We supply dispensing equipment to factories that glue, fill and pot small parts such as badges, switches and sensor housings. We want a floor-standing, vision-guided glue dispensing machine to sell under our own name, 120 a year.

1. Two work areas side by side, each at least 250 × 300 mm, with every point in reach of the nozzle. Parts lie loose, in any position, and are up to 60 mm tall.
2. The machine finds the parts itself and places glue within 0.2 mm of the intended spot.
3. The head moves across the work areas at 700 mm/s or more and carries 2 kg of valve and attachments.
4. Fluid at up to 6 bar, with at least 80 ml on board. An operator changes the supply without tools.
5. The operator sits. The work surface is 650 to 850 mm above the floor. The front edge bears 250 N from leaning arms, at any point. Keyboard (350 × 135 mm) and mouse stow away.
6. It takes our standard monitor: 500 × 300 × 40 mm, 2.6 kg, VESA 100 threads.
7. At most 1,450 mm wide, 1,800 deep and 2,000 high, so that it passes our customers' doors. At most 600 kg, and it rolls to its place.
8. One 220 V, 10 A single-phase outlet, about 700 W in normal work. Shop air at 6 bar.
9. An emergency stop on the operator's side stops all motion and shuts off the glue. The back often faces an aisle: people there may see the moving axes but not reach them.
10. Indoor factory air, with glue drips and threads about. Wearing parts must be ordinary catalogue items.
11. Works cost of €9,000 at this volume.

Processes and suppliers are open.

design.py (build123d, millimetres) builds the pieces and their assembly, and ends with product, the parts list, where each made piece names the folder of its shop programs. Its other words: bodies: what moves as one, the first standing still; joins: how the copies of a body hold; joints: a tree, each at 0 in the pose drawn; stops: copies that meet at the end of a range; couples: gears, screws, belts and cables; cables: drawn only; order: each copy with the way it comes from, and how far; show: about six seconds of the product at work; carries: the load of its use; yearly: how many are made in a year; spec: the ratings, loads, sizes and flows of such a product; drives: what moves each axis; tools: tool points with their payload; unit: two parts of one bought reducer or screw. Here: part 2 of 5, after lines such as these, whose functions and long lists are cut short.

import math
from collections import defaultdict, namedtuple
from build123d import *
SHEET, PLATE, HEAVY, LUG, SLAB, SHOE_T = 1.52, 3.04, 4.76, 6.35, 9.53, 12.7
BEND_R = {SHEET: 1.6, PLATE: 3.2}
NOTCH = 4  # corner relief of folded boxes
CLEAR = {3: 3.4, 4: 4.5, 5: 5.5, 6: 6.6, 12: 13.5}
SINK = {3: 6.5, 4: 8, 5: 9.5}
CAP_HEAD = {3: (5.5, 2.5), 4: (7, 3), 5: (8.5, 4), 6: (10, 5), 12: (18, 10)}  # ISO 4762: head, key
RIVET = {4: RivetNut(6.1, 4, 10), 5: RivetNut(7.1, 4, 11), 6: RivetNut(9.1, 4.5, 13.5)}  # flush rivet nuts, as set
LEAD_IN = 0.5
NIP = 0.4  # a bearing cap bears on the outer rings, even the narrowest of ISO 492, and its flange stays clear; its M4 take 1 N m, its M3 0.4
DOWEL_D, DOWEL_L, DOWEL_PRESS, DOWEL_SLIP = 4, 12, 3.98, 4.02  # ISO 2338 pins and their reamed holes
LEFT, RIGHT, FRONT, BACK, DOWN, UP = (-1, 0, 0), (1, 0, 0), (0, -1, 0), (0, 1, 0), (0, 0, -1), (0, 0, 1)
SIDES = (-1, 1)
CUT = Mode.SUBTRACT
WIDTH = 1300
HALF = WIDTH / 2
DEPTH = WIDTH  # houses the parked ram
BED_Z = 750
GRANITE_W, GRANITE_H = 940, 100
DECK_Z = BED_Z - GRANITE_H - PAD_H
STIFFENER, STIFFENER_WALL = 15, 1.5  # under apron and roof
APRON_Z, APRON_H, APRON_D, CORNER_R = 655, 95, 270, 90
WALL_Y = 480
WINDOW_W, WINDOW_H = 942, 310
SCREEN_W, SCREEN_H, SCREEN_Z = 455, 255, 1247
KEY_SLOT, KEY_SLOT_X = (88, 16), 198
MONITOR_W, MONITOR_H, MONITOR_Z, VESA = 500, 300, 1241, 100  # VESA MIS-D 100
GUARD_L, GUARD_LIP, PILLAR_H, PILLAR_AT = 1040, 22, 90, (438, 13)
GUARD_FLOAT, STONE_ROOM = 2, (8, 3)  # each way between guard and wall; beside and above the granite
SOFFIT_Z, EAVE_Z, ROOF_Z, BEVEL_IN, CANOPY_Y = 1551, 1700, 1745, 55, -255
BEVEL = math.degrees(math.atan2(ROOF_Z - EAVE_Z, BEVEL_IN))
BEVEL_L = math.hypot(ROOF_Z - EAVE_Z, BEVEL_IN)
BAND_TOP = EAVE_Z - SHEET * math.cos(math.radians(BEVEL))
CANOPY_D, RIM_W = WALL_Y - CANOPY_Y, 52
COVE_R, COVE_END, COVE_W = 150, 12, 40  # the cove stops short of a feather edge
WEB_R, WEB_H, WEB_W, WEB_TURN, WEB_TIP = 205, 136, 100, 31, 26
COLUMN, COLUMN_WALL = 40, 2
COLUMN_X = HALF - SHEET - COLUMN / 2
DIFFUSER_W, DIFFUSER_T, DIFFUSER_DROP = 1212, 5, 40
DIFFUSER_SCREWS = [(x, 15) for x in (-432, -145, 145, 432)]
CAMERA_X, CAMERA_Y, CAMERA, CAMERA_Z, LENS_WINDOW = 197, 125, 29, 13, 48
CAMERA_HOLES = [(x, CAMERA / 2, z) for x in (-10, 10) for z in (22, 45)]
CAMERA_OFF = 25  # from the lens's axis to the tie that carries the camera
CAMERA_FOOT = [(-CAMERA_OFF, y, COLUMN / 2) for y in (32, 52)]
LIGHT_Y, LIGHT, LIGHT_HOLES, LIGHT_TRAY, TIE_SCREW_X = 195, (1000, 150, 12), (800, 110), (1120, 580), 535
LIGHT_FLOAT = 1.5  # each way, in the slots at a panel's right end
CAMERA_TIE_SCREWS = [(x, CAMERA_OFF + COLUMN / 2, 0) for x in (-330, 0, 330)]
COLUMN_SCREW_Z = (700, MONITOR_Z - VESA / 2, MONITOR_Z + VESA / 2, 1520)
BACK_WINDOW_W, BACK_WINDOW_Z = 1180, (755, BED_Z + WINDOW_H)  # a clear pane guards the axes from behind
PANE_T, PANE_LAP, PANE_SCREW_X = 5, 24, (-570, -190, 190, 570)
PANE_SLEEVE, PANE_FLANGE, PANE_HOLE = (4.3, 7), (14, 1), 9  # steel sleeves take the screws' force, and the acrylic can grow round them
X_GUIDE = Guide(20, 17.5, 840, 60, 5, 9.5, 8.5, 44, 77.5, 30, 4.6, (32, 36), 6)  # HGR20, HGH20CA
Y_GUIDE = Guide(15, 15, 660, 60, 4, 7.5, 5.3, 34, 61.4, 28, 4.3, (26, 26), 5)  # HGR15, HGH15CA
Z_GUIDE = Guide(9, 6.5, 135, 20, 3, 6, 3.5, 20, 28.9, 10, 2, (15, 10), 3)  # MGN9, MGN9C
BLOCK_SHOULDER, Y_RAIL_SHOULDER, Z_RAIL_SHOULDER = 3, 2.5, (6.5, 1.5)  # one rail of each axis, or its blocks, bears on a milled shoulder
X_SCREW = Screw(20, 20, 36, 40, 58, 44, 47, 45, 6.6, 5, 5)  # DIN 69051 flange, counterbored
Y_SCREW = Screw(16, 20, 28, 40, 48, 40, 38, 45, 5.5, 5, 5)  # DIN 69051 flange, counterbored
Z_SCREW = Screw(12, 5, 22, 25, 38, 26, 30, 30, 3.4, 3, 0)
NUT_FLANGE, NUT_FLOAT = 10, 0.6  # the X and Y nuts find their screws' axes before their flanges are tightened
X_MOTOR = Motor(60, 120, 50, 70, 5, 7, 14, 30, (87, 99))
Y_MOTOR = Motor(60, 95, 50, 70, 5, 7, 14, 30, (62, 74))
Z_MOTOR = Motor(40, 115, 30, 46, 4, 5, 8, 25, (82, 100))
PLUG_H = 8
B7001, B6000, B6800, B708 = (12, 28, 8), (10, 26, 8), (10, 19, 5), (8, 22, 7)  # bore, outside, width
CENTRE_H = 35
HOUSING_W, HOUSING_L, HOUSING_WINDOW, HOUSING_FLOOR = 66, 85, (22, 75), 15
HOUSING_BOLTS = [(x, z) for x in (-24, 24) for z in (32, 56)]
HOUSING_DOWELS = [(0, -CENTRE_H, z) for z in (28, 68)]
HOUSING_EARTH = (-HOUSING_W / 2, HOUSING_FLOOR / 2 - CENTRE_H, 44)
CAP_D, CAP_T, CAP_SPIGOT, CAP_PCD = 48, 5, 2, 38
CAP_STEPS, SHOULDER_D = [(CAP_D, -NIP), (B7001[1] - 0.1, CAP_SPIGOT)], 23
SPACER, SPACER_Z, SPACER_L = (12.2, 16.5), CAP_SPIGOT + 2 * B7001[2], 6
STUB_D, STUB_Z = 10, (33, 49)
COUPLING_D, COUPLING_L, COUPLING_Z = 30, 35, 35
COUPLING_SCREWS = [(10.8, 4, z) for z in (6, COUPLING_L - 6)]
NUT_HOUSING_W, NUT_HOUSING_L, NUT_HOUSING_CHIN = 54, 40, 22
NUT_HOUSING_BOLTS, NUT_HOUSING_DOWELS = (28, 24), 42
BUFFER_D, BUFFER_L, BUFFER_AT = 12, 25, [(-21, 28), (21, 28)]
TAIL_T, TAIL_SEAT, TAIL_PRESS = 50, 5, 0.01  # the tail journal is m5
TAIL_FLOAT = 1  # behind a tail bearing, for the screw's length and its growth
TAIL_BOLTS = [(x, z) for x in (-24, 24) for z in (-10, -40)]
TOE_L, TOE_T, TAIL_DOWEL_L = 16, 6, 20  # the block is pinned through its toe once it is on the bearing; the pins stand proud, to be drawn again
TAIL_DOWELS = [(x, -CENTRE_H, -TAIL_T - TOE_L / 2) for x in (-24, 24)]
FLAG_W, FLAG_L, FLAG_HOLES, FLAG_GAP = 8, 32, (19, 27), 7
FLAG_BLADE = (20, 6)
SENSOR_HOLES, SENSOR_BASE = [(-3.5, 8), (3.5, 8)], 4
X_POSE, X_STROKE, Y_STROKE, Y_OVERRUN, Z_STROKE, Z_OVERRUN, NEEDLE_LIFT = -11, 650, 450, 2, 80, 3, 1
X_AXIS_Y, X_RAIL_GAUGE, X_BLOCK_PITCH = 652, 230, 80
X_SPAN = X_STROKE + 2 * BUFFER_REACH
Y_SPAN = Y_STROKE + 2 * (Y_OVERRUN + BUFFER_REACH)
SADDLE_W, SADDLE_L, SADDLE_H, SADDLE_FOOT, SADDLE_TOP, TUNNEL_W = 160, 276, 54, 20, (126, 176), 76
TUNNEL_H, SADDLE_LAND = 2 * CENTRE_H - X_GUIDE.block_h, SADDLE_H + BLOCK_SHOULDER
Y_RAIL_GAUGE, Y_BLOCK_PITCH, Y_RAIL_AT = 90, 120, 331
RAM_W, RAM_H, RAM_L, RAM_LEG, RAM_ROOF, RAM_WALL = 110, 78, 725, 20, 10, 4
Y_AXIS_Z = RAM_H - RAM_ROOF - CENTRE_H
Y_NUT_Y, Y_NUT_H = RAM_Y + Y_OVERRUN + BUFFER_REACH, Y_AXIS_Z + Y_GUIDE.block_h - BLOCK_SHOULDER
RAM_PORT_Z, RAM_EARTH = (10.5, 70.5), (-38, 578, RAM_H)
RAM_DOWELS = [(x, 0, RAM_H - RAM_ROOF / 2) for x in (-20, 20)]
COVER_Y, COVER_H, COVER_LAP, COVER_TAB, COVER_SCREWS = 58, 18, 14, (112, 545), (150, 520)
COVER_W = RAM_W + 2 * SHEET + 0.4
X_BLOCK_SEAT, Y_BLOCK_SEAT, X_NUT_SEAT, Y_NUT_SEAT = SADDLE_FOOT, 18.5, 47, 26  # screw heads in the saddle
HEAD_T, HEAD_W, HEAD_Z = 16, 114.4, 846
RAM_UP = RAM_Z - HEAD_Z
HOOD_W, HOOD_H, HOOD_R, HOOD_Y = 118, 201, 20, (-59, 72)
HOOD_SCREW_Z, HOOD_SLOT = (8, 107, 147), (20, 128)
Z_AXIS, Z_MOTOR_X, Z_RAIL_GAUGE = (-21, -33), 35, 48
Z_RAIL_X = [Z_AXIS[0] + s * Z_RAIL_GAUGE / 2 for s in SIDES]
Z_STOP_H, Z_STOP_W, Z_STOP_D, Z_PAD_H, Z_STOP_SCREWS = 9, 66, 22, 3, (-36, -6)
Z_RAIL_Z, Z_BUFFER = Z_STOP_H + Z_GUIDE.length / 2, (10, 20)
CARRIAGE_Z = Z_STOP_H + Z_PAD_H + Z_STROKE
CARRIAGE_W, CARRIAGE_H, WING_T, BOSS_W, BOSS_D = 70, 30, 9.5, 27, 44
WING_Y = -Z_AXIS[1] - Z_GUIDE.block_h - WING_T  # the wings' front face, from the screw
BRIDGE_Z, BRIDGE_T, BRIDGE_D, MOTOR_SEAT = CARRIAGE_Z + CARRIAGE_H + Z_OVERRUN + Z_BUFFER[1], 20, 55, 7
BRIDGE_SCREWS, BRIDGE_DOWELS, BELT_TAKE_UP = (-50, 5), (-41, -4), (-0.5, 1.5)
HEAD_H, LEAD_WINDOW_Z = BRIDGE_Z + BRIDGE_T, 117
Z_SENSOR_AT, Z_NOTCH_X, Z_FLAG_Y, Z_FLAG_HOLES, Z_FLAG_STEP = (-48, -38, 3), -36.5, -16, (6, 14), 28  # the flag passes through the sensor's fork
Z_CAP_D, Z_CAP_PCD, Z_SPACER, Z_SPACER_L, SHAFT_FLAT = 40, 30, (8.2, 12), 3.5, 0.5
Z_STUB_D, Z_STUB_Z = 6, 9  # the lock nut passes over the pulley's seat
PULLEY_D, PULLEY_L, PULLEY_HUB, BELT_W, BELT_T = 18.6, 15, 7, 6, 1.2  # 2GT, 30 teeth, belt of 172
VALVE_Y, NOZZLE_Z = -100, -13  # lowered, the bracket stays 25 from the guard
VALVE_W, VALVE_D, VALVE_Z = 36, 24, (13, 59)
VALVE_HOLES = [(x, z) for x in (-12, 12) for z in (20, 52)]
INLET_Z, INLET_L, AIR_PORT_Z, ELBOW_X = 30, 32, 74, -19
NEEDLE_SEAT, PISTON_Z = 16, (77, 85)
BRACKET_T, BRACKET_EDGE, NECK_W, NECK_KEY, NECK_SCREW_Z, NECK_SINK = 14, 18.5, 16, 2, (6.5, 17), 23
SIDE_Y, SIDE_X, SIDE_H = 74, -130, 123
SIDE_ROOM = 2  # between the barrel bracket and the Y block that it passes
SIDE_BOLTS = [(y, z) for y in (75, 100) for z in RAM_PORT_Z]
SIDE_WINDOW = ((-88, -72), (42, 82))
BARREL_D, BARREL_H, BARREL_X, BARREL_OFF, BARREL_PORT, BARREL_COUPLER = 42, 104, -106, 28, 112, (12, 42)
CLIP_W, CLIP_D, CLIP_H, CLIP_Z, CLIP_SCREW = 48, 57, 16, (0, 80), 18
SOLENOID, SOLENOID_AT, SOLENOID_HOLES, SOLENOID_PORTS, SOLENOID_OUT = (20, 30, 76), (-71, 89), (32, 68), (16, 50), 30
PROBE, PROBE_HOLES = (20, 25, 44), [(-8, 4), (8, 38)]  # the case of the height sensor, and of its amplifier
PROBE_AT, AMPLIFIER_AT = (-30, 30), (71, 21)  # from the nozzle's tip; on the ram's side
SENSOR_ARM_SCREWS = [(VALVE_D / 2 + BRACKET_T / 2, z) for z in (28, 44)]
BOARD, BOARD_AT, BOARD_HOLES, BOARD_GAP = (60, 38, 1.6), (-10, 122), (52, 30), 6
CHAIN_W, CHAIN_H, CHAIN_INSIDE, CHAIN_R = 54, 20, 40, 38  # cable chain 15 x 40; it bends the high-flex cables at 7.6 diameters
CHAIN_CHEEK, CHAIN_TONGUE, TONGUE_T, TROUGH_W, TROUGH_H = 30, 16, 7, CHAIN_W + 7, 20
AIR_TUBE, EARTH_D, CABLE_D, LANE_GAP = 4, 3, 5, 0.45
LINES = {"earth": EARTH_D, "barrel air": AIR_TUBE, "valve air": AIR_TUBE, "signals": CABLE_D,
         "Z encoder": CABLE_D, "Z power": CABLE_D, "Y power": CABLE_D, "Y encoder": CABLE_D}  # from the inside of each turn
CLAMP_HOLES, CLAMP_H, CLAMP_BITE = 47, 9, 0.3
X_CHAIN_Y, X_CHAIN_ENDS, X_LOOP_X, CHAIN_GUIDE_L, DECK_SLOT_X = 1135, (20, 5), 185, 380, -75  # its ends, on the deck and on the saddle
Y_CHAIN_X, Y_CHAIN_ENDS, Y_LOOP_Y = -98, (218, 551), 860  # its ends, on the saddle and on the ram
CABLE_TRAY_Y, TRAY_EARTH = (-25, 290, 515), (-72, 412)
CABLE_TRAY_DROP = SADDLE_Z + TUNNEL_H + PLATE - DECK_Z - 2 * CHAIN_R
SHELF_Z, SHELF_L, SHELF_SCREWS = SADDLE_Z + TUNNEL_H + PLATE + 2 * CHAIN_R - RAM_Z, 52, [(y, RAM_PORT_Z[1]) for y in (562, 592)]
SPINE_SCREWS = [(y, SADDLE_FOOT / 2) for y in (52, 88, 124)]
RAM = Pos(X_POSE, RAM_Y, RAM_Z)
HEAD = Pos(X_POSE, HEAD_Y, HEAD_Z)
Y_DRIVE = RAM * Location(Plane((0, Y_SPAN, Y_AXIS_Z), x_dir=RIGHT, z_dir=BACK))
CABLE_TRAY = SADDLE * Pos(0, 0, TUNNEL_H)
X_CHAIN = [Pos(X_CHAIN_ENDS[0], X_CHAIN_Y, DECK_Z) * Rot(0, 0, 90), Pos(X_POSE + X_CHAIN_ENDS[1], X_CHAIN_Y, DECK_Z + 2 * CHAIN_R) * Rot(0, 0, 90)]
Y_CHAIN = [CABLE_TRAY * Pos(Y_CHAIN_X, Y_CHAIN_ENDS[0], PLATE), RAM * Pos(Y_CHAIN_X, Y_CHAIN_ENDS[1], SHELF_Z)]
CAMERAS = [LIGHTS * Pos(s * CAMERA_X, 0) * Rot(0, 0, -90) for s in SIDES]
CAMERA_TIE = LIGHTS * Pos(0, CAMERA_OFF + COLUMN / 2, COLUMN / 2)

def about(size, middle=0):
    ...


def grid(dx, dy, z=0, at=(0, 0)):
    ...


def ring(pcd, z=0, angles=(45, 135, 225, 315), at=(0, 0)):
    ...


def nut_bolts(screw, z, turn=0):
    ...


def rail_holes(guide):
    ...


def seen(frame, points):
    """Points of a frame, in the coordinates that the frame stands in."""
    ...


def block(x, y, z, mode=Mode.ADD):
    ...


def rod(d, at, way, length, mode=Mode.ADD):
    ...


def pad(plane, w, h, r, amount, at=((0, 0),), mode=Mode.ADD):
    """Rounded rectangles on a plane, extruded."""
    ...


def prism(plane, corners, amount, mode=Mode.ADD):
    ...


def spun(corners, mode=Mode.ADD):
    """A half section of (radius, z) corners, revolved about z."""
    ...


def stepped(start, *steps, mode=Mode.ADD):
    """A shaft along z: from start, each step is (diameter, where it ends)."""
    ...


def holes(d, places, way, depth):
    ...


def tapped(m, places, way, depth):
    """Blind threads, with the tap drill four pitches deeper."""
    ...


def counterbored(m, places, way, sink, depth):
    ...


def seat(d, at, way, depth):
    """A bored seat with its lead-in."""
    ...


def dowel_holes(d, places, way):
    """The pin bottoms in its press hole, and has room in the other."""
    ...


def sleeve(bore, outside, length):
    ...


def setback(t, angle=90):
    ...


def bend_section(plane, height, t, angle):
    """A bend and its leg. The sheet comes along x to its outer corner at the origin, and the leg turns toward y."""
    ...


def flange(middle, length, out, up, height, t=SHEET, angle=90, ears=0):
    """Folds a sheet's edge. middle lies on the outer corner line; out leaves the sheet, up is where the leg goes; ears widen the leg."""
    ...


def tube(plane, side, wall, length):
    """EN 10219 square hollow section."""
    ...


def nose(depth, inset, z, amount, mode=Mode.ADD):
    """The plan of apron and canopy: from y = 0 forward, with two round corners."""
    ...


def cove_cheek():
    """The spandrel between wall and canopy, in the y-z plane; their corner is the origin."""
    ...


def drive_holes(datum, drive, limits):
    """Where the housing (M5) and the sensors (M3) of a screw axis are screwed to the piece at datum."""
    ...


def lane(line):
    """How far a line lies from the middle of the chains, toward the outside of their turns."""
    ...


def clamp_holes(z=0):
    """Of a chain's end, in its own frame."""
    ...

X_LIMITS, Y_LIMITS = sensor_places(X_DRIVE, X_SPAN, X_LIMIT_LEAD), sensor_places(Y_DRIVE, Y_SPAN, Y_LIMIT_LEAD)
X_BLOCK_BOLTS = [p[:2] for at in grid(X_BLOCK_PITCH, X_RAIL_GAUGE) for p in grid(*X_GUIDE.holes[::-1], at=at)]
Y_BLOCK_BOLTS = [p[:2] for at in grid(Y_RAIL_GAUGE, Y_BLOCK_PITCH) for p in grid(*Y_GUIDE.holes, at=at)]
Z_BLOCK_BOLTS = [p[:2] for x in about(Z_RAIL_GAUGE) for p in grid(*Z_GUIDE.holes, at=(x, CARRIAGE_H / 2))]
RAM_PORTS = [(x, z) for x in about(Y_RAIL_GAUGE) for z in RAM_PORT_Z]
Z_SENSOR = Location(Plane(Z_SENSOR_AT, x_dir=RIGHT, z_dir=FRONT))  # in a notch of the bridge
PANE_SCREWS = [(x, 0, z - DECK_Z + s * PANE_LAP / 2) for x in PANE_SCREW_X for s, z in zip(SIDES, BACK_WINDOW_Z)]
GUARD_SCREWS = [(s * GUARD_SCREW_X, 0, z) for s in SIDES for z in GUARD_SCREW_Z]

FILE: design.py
def cross_tie(screws):
    with BuildPart() as tie:
        tube(Plane.YZ.offset(-COLUMN_X - 10), COLUMN, COLUMN_WALL, 2 * COLUMN_X + 20)
        holes(RIVET[4].hole, [(x, 0, -COLUMN / 2) for x in screws], UP, COLUMN_WALL)
    return tie.part


def make_canopy_tie():
    return cross_tie(about(2 * TIE_SCREW_X))


def make_camera_tie():
    with BuildPart() as tie:
        add(cross_tie([x for x, _, _ in CAMERA_TIE_SCREWS]))
        for camera in CAMERAS:
            holes(RIVET[4].hole, seen(CAMERA_TIE.inverse() * camera, CAMERA_FOOT), BACK, COLUMN_WALL)
    return tie.part


def make_wall():
    top, ledge = SOFFIT_Z + SHEET - BED_Z, 2 * COLUMN_X - COLUMN - 4
    screen = SCREEN_Z - BED_Z
    with BuildPart() as wall:
        with BuildSketch(Plane.XZ):
            with Locations((0, DECK_Z - BED_Z)):
                Rectangle(WIDTH - 2 * SHEET, SOFFIT_Z + SHEET - DECK_Z, align=(Align.CENTER, Align.MIN))
            RectangleRounded(WINDOW_W, 2 * WINDOW_H, BEND_R[SHEET], mode=CUT)
            with Locations((0, STONE_ROOM[1])):
                Rectangle(GRANITE_W + 2 * STONE_ROOM[0], WINDOW_H, align=(Align.CENTER, Align.MAX), mode=CUT)
            with Locations((0, screen)):
                RectangleRounded(SCREEN_W, SCREEN_H, 1, mode=CUT)
            with Locations((KEY_SLOT_X, screen - (SCREEN_H + KEY_SLOT[1]) / 2 + 1)):
                SlotOverall(*KEY_SLOT, mode=CUT)
            with Locations(*[(s * (ledge / 2 + 1), top) for s in SIDES]):
                Rectangle(2, 2 * NOTCH + 2, mode=CUT)
        extrude(amount=SHEET, dir=BACK)
        flange((0, 0, top), ledge, UP, BACK, 20)
        holes(CLEAR[4], GUARD_SCREWS, BACK, SHEET)
    return wall.part


def make_window_liner():
    """The origin is the middle of the window's upper edge."""
    with BuildPart() as liner:
        block(about(WINDOW_W + 2 * SHEET), (0, COLUMN), (0, SHEET))
        for s in SIDES:
            flange((s * (WINDOW_W / 2 + SHEET), COLUMN / 2, SHEET), COLUMN, (s, 0, 0), DOWN, WINDOW_H - PILLAR_H - 1)
    return liner.part


def make_tower_side():
    """The origin is where the wall meets the canopy's underside."""
    with BuildPart() as side:
        block(about(SHEET), (0, DEPTH - WALL_Y), (DECK_Z - SOFFIT_Z, BAND_TOP - SOFFIT_Z))
        cove_cheek()
    return side.part


def make_gusset_cheek():
    with BuildPart() as cheek:
        cove_cheek()
    return cheek.part


def make_gusset_cove():
    """A rolled strip between the tower's side and the cheek, about its own axis."""
    with BuildPart() as cove:
        with BuildSketch(Plane.XY.rotated((COVE_END, 0, 0))):
            with Locations((0, COVE_R + SHEET / 2)):
                Rectangle(COVE_W - 2 * SHEET, SHEET)
        revolve(axis=Axis.X, revolution_arc=90 - 2 * COVE_END)
    return cove.part


def make_right_gusset_web():
    """A rolled triangle that flares from the cheek into the wall. The origin is the corner of cheek, wall and canopy."""
    axis = Vector(RIGHT).rotate(Axis.Z, -WEB_TURN)
    centre = Vector(0, -WEB_R, -WEB_H).rotate(Axis.Z, -WEB_TURN)
    with BuildPart() as web:
        with BuildPart(mode=Mode.PRIVATE) as corner:
            block((-2 * WEB_W, 0), (-WEB_W, 0), (WEB_TIP - WEB_H, 0))
            rod(2 * WEB_R, centre - axis * 3 * WEB_W, axis, 6 * WEB_W, Mode.INTERSECT)
        thicken(corner.faces().filter_by(GeomType.CYLINDER).sort_by_distance((0, 0, 0))[0], -SHEET)
    return web.part


def make_left_gusset_web():
    with BuildPart() as web:
        add(make_right_gusset_web())
        mirror(about=Plane.YZ, mode=Mode.REPLACE)
    return web.part


def make_canopy_band():
    with BuildPart() as band:
        nose(CANOPY_D, 0, 0, BAND_TOP - SOFFIT_Z)
        nose(CANOPY_D, SHEET, 0, BAND_TOP - SOFFIT_Z, CUT)
    return band.part


def make_canopy_rim():
    with BuildPart() as rim:
        nose(CANOPY_D, SHEET, 0, SHEET)
        nose(CANOPY_D, RIM_W, 0, SHEET, CUT)
    return rim.part


def make_roof():
    """The origin is on top, midway between the centres of the two round corners."""
    length, front = DEPTH - CANOPY_Y - CORNER_R, WIDTH - 2 * CORNER_R
    with BuildPart() as roof:
        block(about(WIDTH - 2 * BEVEL_IN), (0, length), (-SHEET, 0))
        block(about(front), (BEVEL_IN - CORNER_R, 0), (-SHEET, 0))
        flange((0, BEVEL_IN - CORNER_R, 0), front, FRONT, DOWN, BEVEL_L, angle=BEVEL)
        for s in SIDES:
            flange((s * (HALF - BEVEL_IN), length / 2, 0), length, (s, 0, 0), DOWN, BEVEL_L, angle=BEVEL)
    return roof.part


def make_roof_bow():
    length = WIDTH - 2 * (BEVEL_IN + NOTCH)
    with BuildPart() as bow:
        tube(Plane.YZ.offset(-length / 2), STIFFENER, STIFFENER_WALL, length)
    return bow.part


def make_roof_corner():
    crown = CORNER_R - BEVEL_IN
    with BuildPart() as corner:
        with BuildSketch(Plane.XZ):
            Rectangle(crown - setback(SHEET, BEVEL), SHEET, align=(Align.MIN, Align.MAX))
        revolve(axis=Axis.Z, revolution_arc=90)
        revolve(bend_section(Plane((crown, 0, 0), x_dir=RIGHT, z_dir=BACK), BEVEL_L + 3, SHEET, BEVEL), Axis.Z, 90)
        rod(2 * CORNER_R, (0, 0, BAND_TOP - ROOF_Z), UP, 60, Mode.INTERSECT)  # trimmed to sit on the band
    return corner.part


def make_tower_back():
    """The origin is the middle of the lower edge, outside."""
    edge, eave, top = HALF - SHEET - 1, EAVE_Z - DECK_Z - 2, ROOF_Z - DECK_Z - 3
    with BuildPart() as back:
        prism(Plane.XZ, [(-edge, 0), (edge, 0), (edge, eave), (HALF - BEVEL_IN - 1, top), (BEVEL_IN + 1 - HALF, top), (-edge, eave)], SHEET)
        pad(Plane.XZ, BACK_WINDOW_W, BACK_WINDOW_Z[1] - BACK_WINDOW_Z[0], 10, SHEET, [(0, sum(BACK_WINDOW_Z) / 2 - DECK_Z)], CUT)
        with BuildSketch(Plane.XZ):  # vents for lights and monitor
            with Locations((0, SOFFIT_Z - DECK_Z - 60)):
                with GridLocations(160, 14, 5, 3):
                    SlotOverall(120, 5)
        extrude(amount=SHEET, mode=CUT)
        holes(CLEAR[4], [(s * COLUMN_X, 0, z - DECK_Z) for s in SIDES for z in COLUMN_SCREW_Z], FRONT, SHEET)
        holes(RIVET[4].hole, PANE_SCREWS, FRONT, SHEET)
    return back.part


def make_back_pane():
    """The origin is that of the tower's back."""
    with BuildPart() as pane:
        pad(Plane.XZ, BACK_WINDOW_W + PANE_LAP, BACK_WINDOW_Z[1] - BACK_WINDOW_Z[0] + 2 * PANE_LAP, 10, -PANE_T, [(0, sum(BACK_WINDOW_Z) / 2 - DECK_Z)])
        holes(PANE_HOLE, PANE_SCREWS, BACK, PANE_T)
    return pane.part


def make_monitor_strap():
    length, height = 2 * COLUMN_X + 24, VESA + 40
    with BuildPart() as strap:
        block(about(length), (0, SHEET), about(height))
        for s in SIDES:
            flange((0, 0, s * height / 2), length, (0, 0, s), BACK, 20)
        holes(CLEAR[4], [(x, 0, z) for span in (VESA, 2 * COLUMN_X) for x, z, _ in grid(span, VESA)], BACK, SHEET)
    return strap.part


def make_light_tray():
    with BuildPart() as tray:
        block(about(LIGHT_TRAY[0]), about(LIGHT_TRAY[1]), (-SHEET, 0))
        for s in SIDES:
            flange((0, s * LIGHT_TRAY[1] / 2, 0), LIGHT_TRAY[0], (0, s, 0), DOWN, 16)
            holes(CAMERA + 5, [(s * CAMERA_X, 0, 0)], DOWN, SHEET)
            panel_screws = grid(*LIGHT_HOLES, at=(0, s * LIGHT_Y))
            holes(CLEAR[4], panel_screws[:2], DOWN, SHEET)
            with BuildSketch():
                with Locations(*panel_screws[2:]):
                    SlotCenterToCenter(2 * LIGHT_FLOAT, CLEAR[4])
            extrude(amount=-SHEET, mode=CUT)
        holes(CLEAR[4], grid(2 * TIE_SCREW_X, 2 * LIGHT_Y) + CAMERA_TIE_SCREWS + [(*p, 0) for p in DIFFUSER_SCREWS], DOWN, SHEET)
    return tray.part


def make_camera_bracket():
    """Holds a camera by its side to the camera tie. The origin is on the lens's axis."""
    face, height = CAMERA / 2, (10, 52)
    with BuildPart() as bracket:
        block((-CAMERA_OFF, 17), (face, face + PLATE), height)
        flange((-CAMERA_OFF, face, sum(height) / 2), height[1] - height[0], LEFT, BACK, 46, PLATE)
        holes(CLEAR[3], CAMERA_HOLES, BACK, PLATE)
        holes(CLEAR[4], CAMERA_FOOT, RIGHT, PLATE)
    return bracket.part


def make_diffuser():
    front, back = CANOPY_Y + RIM_W - 8 - CAMERA_Y, WALL_Y + 18 - CAMERA_Y
    with BuildPart() as pane:
        pad(Plane.XY, DIFFUSER_W, back - front, 15, DIFFUSER_T, [(0, (front + back) / 2)])
        pad(Plane.XY, LENS_WINDOW, LENS_WINDOW + 22, 5, DIFFUSER_T, [(s * CAMERA_X, 0) for s in SIDES], CUT)
        holes(5.5, [(*p, 0) for p in DIFFUSER_SCREWS], UP, DIFFUSER_T)
    return pane.part


# ================================================================ X and Y axes
def make_drive_housing():
    with BuildPart() as housing:
        block(about(HOUSING_W), (-CENTRE_H, HOUSING_W / 2), (0, HOUSING_L))
        block(about(HOUSING_W), (HOUSING_FLOOR - CENTRE_H, HOUSING_W / 2), HOUSING_WINDOW, CUT)
        seat(B7001[1], (0, 0, 0), UP, SPACER_Z)
        holes(SHOULDER_D, [(0, 0, 0)], UP, HOUSING_WINDOW[0])
        seat(X_MOTOR.pilot, (0, 0, HOUSING_L), DOWN, 4)
        holes(COUPLING_D + 4, [(0, 0, HOUSING_L)], DOWN, HOUSING_L - HOUSING_WINDOW[1])
        tapped(4, ring(CAP_PCD), UP, 9)
        tapped(5, ring(X_MOTOR.pcd, HOUSING_L), DOWN, 11)
        holes(CLEAR[5], [(x, -CENTRE_H, z) for x, z in HOUSING_BOLTS], BACK, HOUSING_FLOOR)
        dowel_holes(DOWEL_PRESS, HOUSING_DOWELS, BACK)
        tapped(4, [HOUSING_EARTH], RIGHT, 8)
    return housing.part


def make_bearing_cap():
    with BuildPart() as cap:
        stepped(-CAP_T, *CAP_STEPS)
        holes(SHOULDER_D, [(0, 0, -CAP_T)], UP, CAP_T + CAP_SPIGOT)
        holes(CLEAR[4], ring(CAP_PCD), DOWN, CAP_T)
    return cap.part


def make_bearing_spacer():
    return sleeve(*SPACER, SPACER_L)


def make_tail_block():
    """Carries the X screw's tail, and takes the buffers' blow."""
    with BuildPart() as tail:
        block(about(HOUSING_W), (-CENTRE_H, HOUSING_W / 2), (-TAIL_T, 0))
        block(about(HOUSING_W), (-CENTRE_H, TOE_T - CENTRE_H), (-TAIL_T - TOE_L, -TAIL_T))
        seat(B6000[1], (0, 0, 0), DOWN, B6000[2] + TAIL_FLOAT)
        holes(21, [(0, 0, 0)], DOWN, TAIL_T)
        counterbored(5, [(x, HOUSING_W / 2, z) for x, z in TAIL_BOLTS], FRONT, HOUSING_W / 2 + TAIL_SEAT, HOUSING_W / 2 + CENTRE_H)
        holes(DOWEL_PRESS, TAIL_DOWELS, BACK, TOE_T)
    return tail.part


def nut_housing(screw, height):
    end = NUT_HOUSING_L / 2
    with BuildPart() as housing:
        block(about(NUT_HOUSING_W), (-NUT_HOUSING_CHIN, height), (-end, end))
        seat(screw.nut_d + NUT_FLOAT, (0, 0, -end), UP, NUT_HOUSING_L)
        tapped(screw.bolt, nut_bolts(screw, -end), UP, 12.5)
        tapped(5, [(x, height, z) for x, z, _ in grid(*NUT_HOUSING_BOLTS)], FRONT, 10.5)
        dowel_holes(DOWEL_PRESS, [(x, height, 0) for x in about(NUT_HOUSING_DOWELS)], FRONT)
        tapped(3, [(NUT_HOUSING_W / 2, FLAG_GAP - CENTRE_H + y, 0) for y in FLAG_HOLES], LEFT, 5.3)
        for s in SIDES:
            tapped(4, [(*at, s * end) for at in BUFFER_AT], (0, 0, -s), 8)
    return housing.part


def make_x_nut_housing():
    return nut_housing(X_SCREW, CENTRE_H)


def make_y_nut_housing():
    return nut_housing(Y_SCREW, Y_NUT_H)


def make_saddle():
    """Two shoulders, for the front X blocks and the left Y blocks, set the axes square."""
    x_face, y_face, y_nut = (X_GUIDE.block_w - X_RAIL_GAUGE) / 2, (Y_GUIDE.block_w - Y_RAIL_GAUGE) / 2, Y_NUT_Y - X_AXIS_Y
    with BuildPart() as saddle:
        pad(Plane.XY, SADDLE_W, SADDLE_L, 6, SADDLE_FOOT)
        block(about(SADDLE_TOP[0]), about(SADDLE_TOP[1]), (0, SADDLE_H))
        block(about(SADDLE_W), (x_face, x_face + 10), (-BLOCK_SHOULDER, 0))
        block((y_face, NUT_HOUSING_W / 2), about(SADDLE_TOP[1]), (SADDLE_H, SADDLE_LAND))
        block(about(SADDLE_W), about(TUNNEL_W), (0, TUNNEL_H), CUT)
        holes(CLEAR[5], [(*p, 0) for p in X_BLOCK_BOLTS], UP, SADDLE_FOOT)
        counterbored(4, [(*p, 0) for p in Y_BLOCK_BOLTS], UP, Y_BLOCK_SEAT, SADDLE_H)
        counterbored(5, grid(*NUT_HOUSING_BOLTS, at=(0, y_nut)), UP, Y_NUT_SEAT, SADDLE_LAND)
        counterbored(5, grid(*NUT_HOUSING_BOLTS[::-1], SADDLE_LAND), DOWN, SADDLE_LAND - X_NUT_SEAT, SADDLE_LAND - TUNNEL_H)
        dowel_holes(DOWEL_SLIP, [(x, y_nut, SADDLE_LAND) for x in about(NUT_HOUSING_DOWELS)], DOWN)
        holes(DOWEL_SLIP, [(0, y, SADDLE_LAND) for y in about(NUT_HOUSING_DOWELS)], DOWN, SADDLE_LAND - TUNNEL_H)
        tapped(5, [(-SADDLE_W / 2, *p) for p in SPINE_SCREWS], RIGHT, 10.5)
    return saddle.part


def ram_section():
    """The extrusion, in x-y: a roof on two hollow legs, with a shoulder for the left rail."""
    with BuildSketch() as section:
        RectangleRounded(RAM_W, RAM_H, 1, align=(Align.CENTER, Align.MIN))
        Rectangle(RAM_W, RAM_H / 2, align=(Align.CENTER, Align.MIN))
        RectangleRounded(RAM_W - 2 * RAM_LEG, 2 * (RAM_H - RAM_ROOF), 0.5, mode=CUT)
        with Locations(((Y_GUIDE.w - Y_RAIL_GAUGE) / 2, 0)):
            Rectangle((RAM_LEG - Y_GUIDE.w) / 2, Y_RAIL_SHOULDER, align=(Align.MIN, Align.MAX))
        with Locations(*[(x, sum(RAM_PORT_Z) / 2) for x in about(Y_RAIL_GAUGE)]):
            RectangleRounded(RAM_LEG - 2 * RAM_WALL, 46, 3, mode=CUT)
    return section.sketch


def make_ram():
    housing, sensors = drive_holes(RAM, Y_DRIVE, Y_LIMITS)
    side = RAM_W / 2
    with BuildPart() as ram:
        extrude(Plane.XZ * ram_section(), RAM_L, dir=BACK)
        pad(Plane.XY.offset(RAM_H), 22, 110, 8, -RAM_ROOF, [(0, RAM_L)], CUT)  # way for the motor's plugs
        tapped(4, [(x, Y_RAIL_AT + y, 0) for x in about(Y_RAIL_GAUGE) for y in rail_holes(Y_GUIDE)], UP, 11.5)
        holes(5, housing, UP, RAM_ROOF)
        dowel_holes(DOWEL_SLIP, seen(RAM.inverse() * Y_DRIVE, HOUSING_DOWELS), UP)
        dowel_holes(DOWEL_SLIP, RAM_DOWELS, BACK)
        holes(3, sensors, UP, RAM_ROOF)
        holes(4.5, [(RAM.inverse() * place).position for place in Y_LIMITS], UP, RAM_ROOF)
        tapped(5, [(x, 0, z) for x, z in RAM_PORTS], BACK, 12)
        tapped(5, [(x, RAM_L, z) for x, z in RAM_PORTS], FRONT, 12)
        for s in SIDES:
            tapped(4, [(s * side, y, RAM_PORT_Z[1]) for y in COVER_SCREWS], (-s, 0, 0), 8)
        tapped(4, [(-side, y, z) for y, z in SIDE_BOLTS + SHELF_SCREWS], RIGHT, 8.5)
        tapped(4, [RAM_EARTH], DOWN, 8)
        holes(3, [(side, AMPLIFIER_AT[0] + y, AMPLIFIER_AT[1] + z) for y, z in PROBE_HOLES], LEFT, RAM_WALL)
    return ram.part


def make_ram_cover():
    """Covers the leads on the ram's roof. The legs are short, so that they can come in and go out."""
    side = COVER_W / 2
    with BuildPart() as cover:
        block(about(2 * (side - NOTCH)), (COVER_Y, RAM_L), (COVER_H - SHEET, COVER_H))
        for s, leg in ((-1, COVER_TAB), (1, (COVER_TAB[0], RAM_L))):
            block((0, s * side), leg, (COVER_H - SHEET, COVER_H))
            flange((s * side, sum(leg) / 2, COVER_H), leg[1] - leg[0], (s, 0, 0), DOWN, COVER_H + COVER_LAP)
        holes(CLEAR[4], [(-side, y, RAM_PORT_Z[1] - RAM_H) for y in COVER_SCREWS], RIGHT, 2 * side)
    return cover.part


def make_ram_end_cap():
    with BuildPart() as cap:
        pad(Plane.XZ, RAM_W + 2 * SHEET, RAM_H + COVER_H, 3, -PLATE, [(0, (RAM_H + COVER_H) / 2)])
        with BuildSketch(Plane.XZ):  # air for the motor
            with Locations((0, Y_AXIS_Z + 3)):
                with GridLocations(0, 10, 1, 5):
                    SlotOverall(56, 5)
        extrude(amount=-PLATE, mode=CUT)
        holes(CLEAR[5], [(x, 0, z) for x, z in RAM_PORTS], BACK, PLATE)
    return cap.part


def make_cable_tray():
    """On the saddle: the Y chain rolls in its trough, the X chain ends on its lower floor."""
    start, step, end = CABLE_TRAY_Y
    width, low, wall_end = TROUGH_W + 2 * PLATE, -CABLE_TRAY_DROP, Y_CHAIN_ENDS[0] + CHAIN_CHEEK / 2
    with BuildPart() as tray:
        block(about(width, Y_CHAIN_X), (start, step), (0, PLATE))
        for s in SIDES:
            edge = Y_CHAIN_X + s * width / 2
            block((edge, edge - s * (setback(PLATE) + PLATE)), (wall_end, wall_end + NOTCH), (0, PLATE), CUT)
            flange((edge, (start + wall_end) / 2, 0), wall_end - start, (s, 0, 0), UP, TROUGH_H, PLATE)
        flange((Y_CHAIN_X, step, PLATE), width, BACK, DOWN, CABLE_TRAY_DROP + PLATE, PLATE)
        flange((Y_CHAIN_X, step - PLATE, low), width, DOWN, BACK, end - step + PLATE, PLATE)
        block((Y_CHAIN_X, X_CHAIN_ENDS[1]), (2 * (X_CHAIN_Y - X_AXIS_Y) - end, end), (low, low + PLATE))
        for chain_end in (X_CHAIN[1], Y_CHAIN[0]):
            holes(RIVET[4].hole, seen(CABLE_TRAY.inverse() * chain_end, clamp_holes()), DOWN, PLATE)
        holes(CLEAR[4], [(*TRAY_EARTH, low)], UP, PLATE)
    return tray.part


def make_tray_spine():
    """Welded under both floors of the cable tray, and screwed to the saddle's side."""
    _, step, end = CABLE_TRAY_Y
    front, riser, low = TUNNEL_W / 2 + 4, step - PLATE, TUNNEL_H - CABLE_TRAY_DROP
    with BuildPart() as spine:
        prism(Plane.YZ, [(front, 1), (155, 1), (step - 20, low - 30), (end - 10, low - 10), (end - 10, low), (riser, low),
                         (riser, TUNNEL_H - 3), (riser - 3, TUNNEL_H), (front, TUNNEL_H)], PLATE)
        holes(CLEAR[5], [(0, *p) for p in SPINE_SCREWS], RIGHT, PLATE)
    return spine.part


def make_chain_bracket():
    """Carries the Y chain's moving end on the ram's left side. The origin is the ram's."""
    side, run = -RAM_W / 2, (Y_CHAIN_ENDS[1], Y_CHAIN_ENDS[1] + SHELF_L)
    with BuildPart() as bracket:
        block((Y_CHAIN_X - TROUGH_W / 2, side), run, (SHELF_Z - PLATE, SHELF_Z))
        flange((side, sum(run) / 2, SHELF_Z - PLATE), SHELF_L, RIGHT, UP, RAM_H - SHELF_Z + PLATE, PLATE)
        holes(CLEAR[4], [(side, *p) for p in SHELF_SCREWS], LEFT, PLATE)
        holes(RIVET[4].hole, seen(RAM.inverse() * Y_CHAIN[1], clamp_holes()), DOWN, PLATE)
    return bracket.part


def make_cable_clamp():
    """Presses each line onto the tongue of a chain's end."""
    with BuildPart() as clamp:
        pad(Plane.XY, CHAIN_W + 3, CHAIN_TONGUE - 2, 3, CLAMP_H)
        for line, d in LINES.items():
            block(about(d + LANE_GAP, -lane(line)), about(CHAIN_TONGUE), (0, d - CLAMP_BITE), CUT)
        holes(CLEAR[4], [(x, 0, 0) for x in about(CLAMP_HOLES)], UP, CLAMP_H)
    return clamp.part

# ================================================================ head
def make_head_plate():
    rail_face = Z_RAIL_X[1] - Z_GUIDE.w / 2
    with BuildPart() as plate:
        block(about(HEAD_W), (0, HEAD_T), (0, HEAD_H))
        block((rail_face - Z_RAIL_SHOULDER[0], rail_face), (-Z_RAIL_SHOULDER[1], 0), about(Z_GUIDE.length - 2, Z_RAIL_Z))
        pad(Plane.XZ, 20, 34, 5, -HEAD_T, [(Z_MOTOR_X, LEAD_WINDOW_Z)], CUT)
        seat(B6800[1], (0, HEAD_T, RAM_UP + Y_AXIS_Z), FRONT, B6800[2] + TAIL_FLOAT)
        holes(SINK[5], [(x, 0, RAM_UP + Y_AXIS_Z + z) for x, z, _ in nut_bolts(Y_SCREW, 0)], BACK, HEAD_T)  # for the Y nut's screws
        counterbored(5, [(x, 0, RAM_UP + z) for x, z in RAM_PORTS], BACK, 6, HEAD_T)
        tapped(3, [(x, 0, Z_RAIL_Z + z) for x in Z_RAIL_X for z in rail_holes(Z_GUIDE)], BACK, 6)
        holes(CLEAR[4], [(x, 0, BRIDGE_Z + BRIDGE_T / 2) for x in BRIDGE_SCREWS], BACK, HEAD_T)
        dowel_holes(DOWEL_PRESS, [(x, 0, BRIDGE_Z + BRIDGE_T / 2) for x in BRIDGE_DOWELS], BACK)
        dowel_holes(DOWEL_PRESS, seen(HEAD.inverse() * RAM, RAM_DOWELS), FRONT)
        tapped(3, [(x, 0, Z_STOP_H / 2) for x in Z_STOP_SCREWS], BACK, 9)
        tapped(3, [(x, HEAD_T, z) for x, z, _ in grid(*BOARD_HOLES, at=BOARD_AT)], FRONT, 6)
        for s in SIDES:
            tapped(4, [(s * HEAD_W / 2, HEAD_T / 2, z) for z in HOOD_SCREW_Z], (-s, 0, 0), 7.6)
    return plate.part


def make_z_bridge():
    """Carries the screw's bearings and, in a recess, the motor, which slides to tension the belt."""
    motor, slide = (Z_MOTOR_X + sum(BELT_TAKE_UP) / 2, Z_AXIS[1]), BELT_TAKE_UP[1] - BELT_TAKE_UP[0]
    with BuildPart() as bridge:
        block(about(HEAD_W), (-BRIDGE_D, 0), (0, BRIDGE_T))
        block((Z_MOTOR_X - Z_MOTOR.side / 2 - 1, HEAD_W / 2), (-BRIDGE_D, 0), (0, BRIDGE_T - MOTOR_SEAT), CUT)
        pad(Plane.XY, HEAD_W + 2 * Z_NOTCH_X, 2 * (BRIDGE_D + Z_SENSOR_AT[1]), 5, BRIDGE_T, [(-HEAD_W / 2, -BRIDGE_D)], CUT)
        seat(B708[1], (*Z_AXIS, BRIDGE_T), DOWN, 2 * B708[2] - NIP)
        holes(18, [(*Z_AXIS, 0)], UP, BRIDGE_T)
        seat(Z_MOTOR.pilot + slide + 0.5, (*motor, BRIDGE_T - MOTOR_SEAT), UP, MOTOR_SEAT)
        with BuildSketch(Plane.XY.offset(BRIDGE_T)):
            with Locations(*ring(Z_MOTOR.pcd, at=motor)):
                SlotCenterToCenter(slide, CLEAR[4])
        extrude(amount=-MOTOR_SEAT, mode=CUT)
        tapped(3, ring(Z_CAP_PCD, BRIDGE_T, at=Z_AXIS), DOWN, 6)
        tapped(4, [(x, 0, BRIDGE_T / 2) for x in BRIDGE_SCREWS], FRONT, 10.5)
        dowel_holes(DOWEL_SLIP, [(x, 0, BRIDGE_T / 2) for x in BRIDGE_DOWELS], FRONT)
        tapped(3, seen(Z_SENSOR, SENSOR_HOLES), BACK, 7)
    return bridge.part


def make_z_bearing_cap():
    with BuildPart() as cap:
        add(sleeve(18, Z_CAP_D, PLATE))
        holes(CLEAR[3], ring(Z_CAP_PCD), UP, PLATE)
    return cap.part


def make_z_spacer():
    return sleeve(*Z_SPACER, Z_SPACER_L)


def make_z_carriage():
    """The origin is on the screw's axis, at the underside."""
    with BuildPart() as carriage:
        with BuildSketch() as plan:
            Rectangle(BOSS_W, BOSS_D)
            with Locations((0, WING_Y + WING_T / 2)):
                Rectangle(CARRIAGE_W, WING_T)
        extrude(plan.sketch, CARRIAGE_H)
        block(about(NECK_W + 0.06), (-BOSS_D / 2, NECK_KEY - BOSS_D / 2), (0, CARRIAGE_H), CUT)  # keys the valve bracket
        seat(Z_SCREW.nut_d, (0, 0, CARRIAGE_H), DOWN, CARRIAGE_H)
        tapped(3, nut_bolts(Z_SCREW, CARRIAGE_H, 90), DOWN, 7)
        holes(CLEAR[3], [(x, WING_Y, z) for x, z in Z_BLOCK_BOLTS], BACK, WING_T)
        tapped(3, [(-BOSS_W / 2, Z_FLAG_Y, z) for z in Z_FLAG_HOLES], RIGHT, 5.3)
        holes(4, [(0, -BOSS_D / 2, z) for z in NECK_SCREW_Z], BACK, BOSS_D / 2)
        tapped(4, [(Z_RAIL_GAUGE / 2, WING_Y + WING_T / 2, CARRIAGE_H)], DOWN, 8)
    return carriage.part


def make_z_flag():
    """Steps out from the carriage's left side into the sensor's fork. The origin is the carriage's."""
    root, blade, tip = -BOSS_W / 2, Z_SENSOR_AT[0] - Z_AXIS[0] - SHEET / 2, BRIDGE_Z + 2 * Z_SENSOR_AT[2] - CARRIAGE_Z
    with BuildPart() as flag:
        block((root - SHEET, root), about(FLAG_W, Z_FLAG_Y), (1, Z_FLAG_STEP))
        flange((root, Z_FLAG_Y, Z_FLAG_STEP), FLAG_W, UP, LEFT, root - blade)
        flange((blade, Z_FLAG_Y, Z_FLAG_STEP - SHEET), FLAG_W, LEFT, UP, tip - Z_FLAG_STEP + SHEET)
        holes(CLEAR[3], [(root, Z_FLAG_Y, z) for z in Z_FLAG_HOLES], LEFT, SHEET)
    return flag.part


def make_z_stop():
    with BuildPart() as stop:
        block(about(Z_STOP_W), (-Z_STOP_D, 0), (0, Z_STOP_H))
        holes(CLEAR[3], [(x - Z_AXIS[0], 0, Z_STOP_H / 2) for x in Z_STOP_SCREWS], FRONT, Z_STOP_D)
    return stop.part


def make_valve_bracket():
    """Hangs from the carriage by a neck that passes the hood's slot. The origin is the nozzle's tip."""
    face, neck, lift = VALVE_D / 2, about(NECK_W, Z_AXIS[0]), CARRIAGE_Z - NOZZLE_Z
    reach, top = Z_AXIS[1] - BOSS_D / 2 + NECK_KEY - VALVE_Y, lift + CARRIAGE_H - 2
    with BuildPart() as bracket:
        with BuildSketch(Plane.XZ.offset(-face)) as outline:
            Polygon((neck[0], VALVE_Z[0]), (BRACKET_EDGE, VALVE_Z[0]), (BRACKET_EDGE, VALVE_Z[1]), (neck[1], VALVE_Z[1]), (neck[1], top), (neck[0], top), align=None)
            fillet(outline.vertices().sort_by_distance((neck[1], VALVE_Z[1], 0))[0], 8)
        extrude(amount=BRACKET_T, dir=BACK)
        block(neck, (face, reach), (lift, top))
        holes(CLEAR[4], [(Z_AXIS[0], face, lift + z) for z in NECK_SCREW_Z], BACK, reach - face)
        holes(3, [(x, face, z) for x, z in VALVE_HOLES], BACK, BRACKET_T)
        holes(SINK[4], [(Z_AXIS[0], face, lift + z) for z in NECK_SCREW_Z], BACK, NECK_SINK)
        tapped(4, [(BRACKET_EDGE, *p) for p in SENSOR_ARM_SCREWS], LEFT, 8.5)
    return bracket.part


def make_sensor_arm():
    """Holds the height sensor just ahead of the nozzle, whose tip is the origin."""
    (y, z), back = PROBE_AT, VALVE_D / 2 + BRACKET_T
    front, rear, top = y - PROBE[1] / 2 - 1, y + PROBE[1] / 2 + 1, z + PROBE[2]
    with BuildPart() as arm:
        with BuildSketch(Plane.YZ.offset(BRACKET_EDGE)) as outline:
            Polygon((front, z - 2), (back, SENSOR_ARM_SCREWS[0][1] - 9), (back, SENSOR_ARM_SCREWS[1][1] + 7), (rear, top), (front, top), align=None)
            fillet(outline.vertices(), 3)
        extrude(amount=HEAVY, dir=RIGHT)
        holes(CLEAR[4], [(BRACKET_EDGE, *p) for p in SENSOR_ARM_SCREWS], RIGHT, HEAVY)
        holes(3, [(BRACKET_EDGE, y + dy, z + dz) for dy, dz in PROBE_HOLES], RIGHT, HEAVY)
    return arm.part


def hood_outline(y, inset, amount, foot=0, mode=Mode.ADD):
    with BuildSketch(Plane.XZ.offset(-y)) as outline:
        with Locations((0, foot)):
            Rectangle(HOOD_W - 2 * inset, HOOD_H - inset - foot, align=(Align.CENTER, Align.MIN))
        fillet(outline.vertices().group_by(Axis.Y)[-1], HOOD_R - inset)
    extrude(outline.sketch, amount, dir=BACK, mode=mode)


def make_hood_wrap():
    with BuildPart() as wrap:
        hood_outline(HOOD_Y[0], 0, HOOD_Y[1] - HOOD_Y[0])
        hood_outline(HOOD_Y[0], SHEET, HOOD_Y[1] - HOOD_Y[0], mode=CUT)
        block(about(HOOD_W), (HEAD_T, HOOD_Y[1]), (0, RAM_UP), CUT)  # clears the Y blocks
        holes(CLEAR[4], [(-HOOD_W / 2, HEAD_T / 2, z) for z in HOOD_SCREW_Z], RIGHT, HOOD_W)
    return wrap.part


def make_hood_face():
    with BuildPart() as face:
        hood_outline(0, SHEET, SHEET)
        pad(Plane.XZ, HOOD_SLOT[0], 2 * HOOD_SLOT[1], 3, -SHEET, [(Z_AXIS[0], 0)], CUT)
    return face.part


def make_hood_back():
    with BuildPart() as back:
        hood_outline(0, SHEET, SHEET, RAM_UP + RAM_H + COVER_H)
    return back.part


def make_hood_rib():
    """Keeps leads and fingers from the belt."""
    with BuildPart() as rib:
        hood_outline(0, SHEET, SHEET, HEAD_H + 9)
    return rib.part


def make_barrel_bracket():
    """Stands out from the ram's left side with the barrel and the solenoid valve."""
    root, (x, z) = -RAM_W / 2, SIDE_WINDOW
    inner = -(Y_RAIL_GAUGE + Y_GUIDE.block_w) / 2 - SIDE_ROOM
    with BuildPart() as bracket:
        block((SIDE_X, inner), (0, PLATE), (0, SIDE_H))
        block((SOLENOID_AT[0] - SOLENOID[0] / 2, inner), (0, PLATE), (0, SOLENOID_AT[1] + SOLENOID[2]))
        block((inner, root), (0, PLATE), (RAM_UP, RAM_UP + RAM_H))
        flange((root, 0, RAM_UP + RAM_H / 2), RAM_H, RIGHT, BACK, 50, PLATE)
        pad(Plane.XZ, x[1] - x[0], z[1] - z[0], 5, -PLATE, [(sum(x) / 2, sum(z) / 2)], CUT)
        holes(CLEAR[4], [(root, y + HEAD_T - SIDE_Y, RAM_UP + h) for y, h in SIDE_BOLTS], LEFT, PLATE)
        holes(CLEAR[4], [(BARREL_X + s * CLIP_SCREW, 0, h + CLIP_H / 2) for s in SIDES for h in CLIP_Z], BACK, PLATE)
        holes(CLEAR[3], [(SOLENOID_AT[0], 0, SOLENOID_AT[1] + h) for h in SOLENOID_HOLES], BACK, PLATE)
        holes(7, [(SOLENOID_AT[0] - 2, 0, SOLENOID_AT[1] + h) for h in SOLENOID_PORTS], BACK, PLATE)
        pad(Plane.XZ, BARREL_COUPLER[0] + 4, 2 * (SIDE_H - BARREL_PORT + 8), 5, -PLATE, [(BARREL_X, SIDE_H)], CUT)  # the barrel's coupler lifts out
    return bracket.part


def make_barrel_clip():
    with BuildPart() as clip:
        pad(Plane.XY, CLIP_W, CLIP_D, 3, CLIP_H, [(0, BARREL_OFF - CLIP_D / 2)])
        seat(BARREL_D + 0.2, (0, 0, CLIP_H), DOWN, CLIP_H)
        tapped(4, [(s * CLIP_SCREW, BARREL_OFF, CLIP_H / 2) for s in SIDES], FRONT, 8.1)
        holes(4, [(0, BARREL_OFF - CLIP_D, CLIP_H / 2)], BACK, CLIP_D / 2)
    return clip.part


def make_valve_board():
    with BuildPart() as board:
        block(about(BOARD[0]), about(BOARD[1]), (0, BOARD[2]))
        holes(3.2, grid(*BOARD_HOLES), UP, BOARD[2])
    return board.part


# ================================================================ bought motion parts
def rail_body(guide, play, length, mode=Mode.ADD):
    """A profile rail along y, with a ball groove in each flank."""
    w, h, groove = guide.w / 2 + play, guide.h, guide.h / 8
    flank = [(w, 0), (w, 0.62 * h - 1.5 * groove), (w - groove, 0.62 * h - groove / 2), (w - groove, 0.62 * h + groove / 2), (w, 0.62 * h + 1.5 * groove), (w, h + play)]
    prism(Plane.XZ.offset(-length / 2), flank + [(-x, z) for x, z in flank[::-1]], length, mode)


def guide_rail(guide):
    places = [(0, y, guide.h) for y in rail_holes(guide)]
    with BuildPart() as rail:
        rail_body(guide, 0, guide.length)
        holes(CLEAR[guide.bolt], places, DOWN, guide.h)
        holes(guide.sink, places, DOWN, guide.sink_h)
    return rail.part


def guide_block(guide):
    with BuildPart() as carriage:
        block(about(guide.block_w), about(0.65 * guide.block_l), (guide.gap, guide.block_h))
        block(about(guide.block_w - 1), about(guide.block_l), (guide.gap, guide.block_h - 0.6))  # end caps with wipers
        rail_body(guide, 0.03, guide.block_l, CUT)
        holes(guide.bolt, grid(*guide.holes, guide.block_h), DOWN, guide.thread)
    return carriage.part


def make_x_rail():
    return guide_rail(X_GUIDE)


def make_y_rail():
    return guide_rail(Y_GUIDE)


def make_z_rail():
    return guide_rail(Z_GUIDE)


def make_x_block():
    return guide_block(X_GUIDE)


def make_y_block():
    return guide_block(Y_GUIDE)


def make_z_block():
    return guide_block(Z_GUIDE)


def ball_screw(screw, span, tail):
    with BuildPart() as shaft:
        stepped(-span - tail[2], (tail[0] + TAIL_PRESS, -span), (12.5, 4 - span), (screw.d, -CAP_T - 3), (15.5, CAP_SPIGOT), (B7001[0], STUB_Z[0]), (STUB_D, STUB_Z[1]))
        ends = shaft.edges().filter_by(GeomType.CIRCLE).sort_by(Axis.Z)
        chamfer([ends[0], ends[-1]], LEAD_IN)
    return shaft.part


def make_x_screw():
    return ball_screw(X_SCREW, X_SPAN, B6000)


def make_y_screw():
    return ball_screw(Y_SCREW, Y_SPAN, B6800)


def make_z_screw():
    with BuildPart() as shaft:
        stepped(Z_STOP_H + 4 - HEAD_H, (Z_SCREW.d, -2 * B708[2]), (B708[0], Z_STUB_Z), (Z_STUB_D, Z_STUB_Z + PULLEY_L))
        chamfer(shaft.edges().sort_by(Axis.Z)[-1], LEAD_IN)
        block(about(Z_STUB_D), (-Z_STUB_D, SHAFT_FLAT - Z_STUB_D / 2), (Z_STUB_Z + PULLEY_L - PULLEY_HUB - 1, Z_STUB_Z + PULLEY_L), CUT)
    return shaft.part


def ball_nut(screw):
    """The flange bears on z = 0."""
    with BuildPart() as nut:
        stepped(-NUT_FLANGE, (screw.flange, 0), (screw.nut_d - 0.04, screw.nut_l))
        block(about(screw.flange), about(screw.flats), (-NUT_FLANGE, screw.nut_l), Mode.INTERSECT)
        holes(screw.d + 0.1, [(0, 0, -NUT_FLANGE)], UP, NUT_FLANGE + screw.nut_l)
        holes(screw.hole, nut_bolts(screw, 0), DOWN, NUT_FLANGE)
        if screw.sink:
            holes(CAP_HEAD[screw.bolt][0] + 0.5, nut_bolts(screw, -NUT_FLANGE), UP, screw.sink)
    return nut.part


def make_x_nut():
    return ball_nut(X_SCREW)


def make_y_nut():
    return ball_nut(Y_SCREW)


def make_z_nut():
    return ball_nut(Z_SCREW)


def race(size):
    return size[0] + 0.32 * (size[1] - size[0])


def inner_ring(size):
    return sleeve(size[0], race(size), size[2])


def outer_ring(size):
    """With balls and seals, which stand back from the faces."""
    inside, land, outside, width = race(size) / 2 + 0.03, size[1] / 2 - 0.16 * (size[1] - size[0]), size[1] / 2, size[2]
    with BuildPart() as bearing:
        spun([(inside, 0.3), (land, 0.3), (land, 0), (outside, 0), (outside, width), (land, width), (land, width - 0.3), (inside, width - 0.3)])
    return bearing.part


def make_inner_ring_7001():
    return inner_ring(B7001)


def make_outer_ring_7001():
    return outer_ring(B7001)


def make_inner_ring_6000():
    return inner_ring(B6000)


def make_outer_ring_6000():
    return outer_ring(B6000)


def make_inner_ring_6800():
    return inner_ring(B6800)


def make_outer_ring_6800():
    return outer_ring(B6800)


def make_inner_ring_708():
    return inner_ring(B708)


def make_outer_ring_708():
    return outer_ring(B708)


def servo_case(motor):
    """The flange's face is z = 0; the plugs are on +y; the encoder sits under the rear cap."""
    cap = 22
    with BuildPart() as case:
        pad(Plane.XY, motor.side, motor.side, 3, cap - motor.length)
        pad(Plane.XY.offset(-motor.length), motor.side - 2, motor.side - 2, 5, cap)
        flute = motor.side - motor.pcd / math.sqrt(2) + CAP_HEAD[motor.bolt][0] + 1.5
        pad(Plane.XY.offset(-motor.flange), flute, flute, 4, -motor.length, grid(motor.side, motor.side), CUT)
        rod(motor.pilot - 0.04, (0, 0, 0), UP, 3)
        block(about(16), (motor.side / 2 - 2, motor.side / 2 + PLUG_H), (-motor.plugs[1] - 7, 7 - motor.plugs[0]))
        holes(CLEAR[motor.bolt], ring(motor.pcd), DOWN, motor.flange)
        stepped(7 - motor.length, (motor.shaft + 0.06, cap + 4 - motor.length), (motor.side / 2 + 1, -11), (motor.shaft + 0.06, 3), mode=CUT)
    return case.part


def servo_rotor(motor):
    with BuildPart() as rotor:
        stepped(8 - motor.length, (motor.shaft, 26.05 - motor.length), (motor.side / 2, -11.05), (motor.shaft, motor.shaft_l))
        chamfer(rotor.edges().sort_by(Axis.Z)[-1], LEAD_IN)
    return rotor.part


def make_x_motor():
    return servo_case(X_MOTOR)


def make_y_motor():
    return servo_case(Y_MOTOR)


def make_z_motor():
    return servo_case(Z_MOTOR)


def make_x_rotor():
    return servo_rotor(X_MOTOR)


def make_y_rotor():
    return servo_rotor(Y_MOTOR)


def make_z_rotor():
    with BuildPart() as rotor:
        add(servo_rotor(Z_MOTOR))
        block(about(Z_MOTOR.shaft), (-Z_MOTOR.shaft, SHAFT_FLAT - Z_MOTOR.shaft / 2), (10, Z_MOTOR.shaft_l), CUT)
    return rotor.part


def make_coupling():
    """Disc coupling with two slit clamp hubs."""
    hub = 14
    with BuildPart() as coupling:
        stepped(0, (COUPLING_D, hub), (COUPLING_D - 6, COUPLING_L - hub), (COUPLING_D, COUPLING_L))
        stepped(0, (STUB_D, COUPLING_L / 2), (X_MOTOR.shaft, COUPLING_L), mode=CUT)
        for z in (0, COUPLING_L - hub):
            block((0, COUPLING_D), about(1), (z, z + hub), CUT)
        holes(SINK[3], COUPLING_SCREWS, BACK, COUPLING_D)
        holes(CLEAR[3], COUPLING_SCREWS, FRONT, COUPLING_SCREWS[0][1])
        holes(3, COUPLING_SCREWS, FRONT, COUPLING_D)
    return coupling.part


def timing_pulley(bore):
    with BuildPart() as pulley:
        stepped(0, (PULLEY_D + 4, PULLEY_HUB), (PULLEY_D, PULLEY_L - 1), (PULLEY_D + 4, PULLEY_L))
        holes(bore, [(0, 0, 0)], UP, PULLEY_L)
        holes(4, [(0, 0, PULLEY_HUB / 2)], FRONT, PULLEY_D)
    return pulley.part


def make_pulley():
    return timing_pulley(Z_MOTOR.shaft)


def make_screw_pulley():
    return timing_pulley(Z_STUB_D)


def make_belt():
    centres = Z_MOTOR_X - Z_AXIS[0]
    with BuildPart() as belt:
        with BuildSketch():
            with Locations((centres / 2, 0)):
                SlotCenterToCenter(centres, PULLEY_D + 2 * BELT_T)
                SlotCenterToCenter(centres, PULLEY_D, mode=CUT)
        extrude(amount=BELT_W)
    return belt.part


def stud_buffer(d, length):
    with BuildPart() as buffer:
        stepped(-6, (4, 0), (d, length))
        fillet(buffer.edges().sort_by(Axis.Z)[-1], 1.5)
    return buffer.part


def make_buffer():
    return stud_buffer(BUFFER_D, BUFFER_L)


def make_z_buffer():
    return stud_buffer(*Z_BUFFER)


def make_chain_end():
    """Two cheeks take the last link's pivots; the lines are clamped on the tongue behind them."""
    with BuildPart() as end:
        block(about(CHAIN_W), (0, CHAIN_CHEEK), (0, CHAIN_H))
        block(about(CHAIN_INSIDE), (0, CHAIN_CHEEK), (TONGUE_T, CHAIN_H), CUT)
        block(about(CHAIN_W), (CHAIN_CHEEK, CHAIN_CHEEK + CHAIN_TONGUE), (0, TONGUE_T))
        holes(CLEAR[4], clamp_holes(), UP, TONGUE_T)
    return end.part


def make_z_pad():
    with BuildPart() as rubber:
        rod(10, (0, 0, 0), DOWN, Z_PAD_H)
    return rubber.part


def make_slot_sensor():
    with BuildPart() as sensor:
        block(about(13), (-3, 12), (0, SENSOR_BASE))
        block(about(13), about(6), (0, 12))
        block(about(5), about(6), (5, 12), CUT)
        holes(3.2, [(*p, 0) for p in SENSOR_HOLES], UP, SENSOR_BASE)
    return sensor.part


def make_flag():
    """Breaks a slot sensor's beam with the blade at its tip, y = 0."""
    with BuildPart() as flag:
        with BuildSketch() as outline:
            for w, length in ((FLAG_W, FLAG_L), FLAG_BLADE):
                Rectangle(w, length, align=(Align.CENTER, Align.MIN))
            fillet(outline.vertices(), 1)
        extrude(amount=SHEET)
        holes(CLEAR[3], [(0, y, 0) for y in FLAG_HOLES], UP, SHEET)
    return flag.part


# ================================================================ bought fluid parts
def make_valve_body():
    """The origin of all the valve's parts is the nozzle's tip."""
    with BuildPart() as body:
        pad(Plane.XY.offset(VALVE_Z[0]), VALVE_W, VALVE_D, 2, VALVE_Z[1] - VALVE_Z[0])
        stepped(VALVE_Z[1], (18, 104), (12, 108), (16, 125))  # air cylinder and stroke adjuster
        rod(7, (14, 0, VALVE_Z[1]), UP, 25)  # exhaust silencer
        stepped(VALVE_Z[0], (1.5, NEEDLE_SEAT), (7, 36), (3.06, AIR_PORT_Z - 3), (14, PISTON_Z[1] + NEEDLE_LIFT), mode=CUT)
        holes(3, [(0, 0, INLET_Z), (0, 0, AIR_PORT_Z)], LEFT, VALVE_W)
        holes(CLEAR[3], [(x, -VALVE_D / 2, z) for x, z in VALVE_HOLES], BACK, VALVE_D)
    return body.part


def make_valve_needle():
    with BuildPart() as needle:
        stepped(NEEDLE_SEAT, (3, PISTON_Z[0]), (13.94, PISTON_Z[1]))
    return needle.part
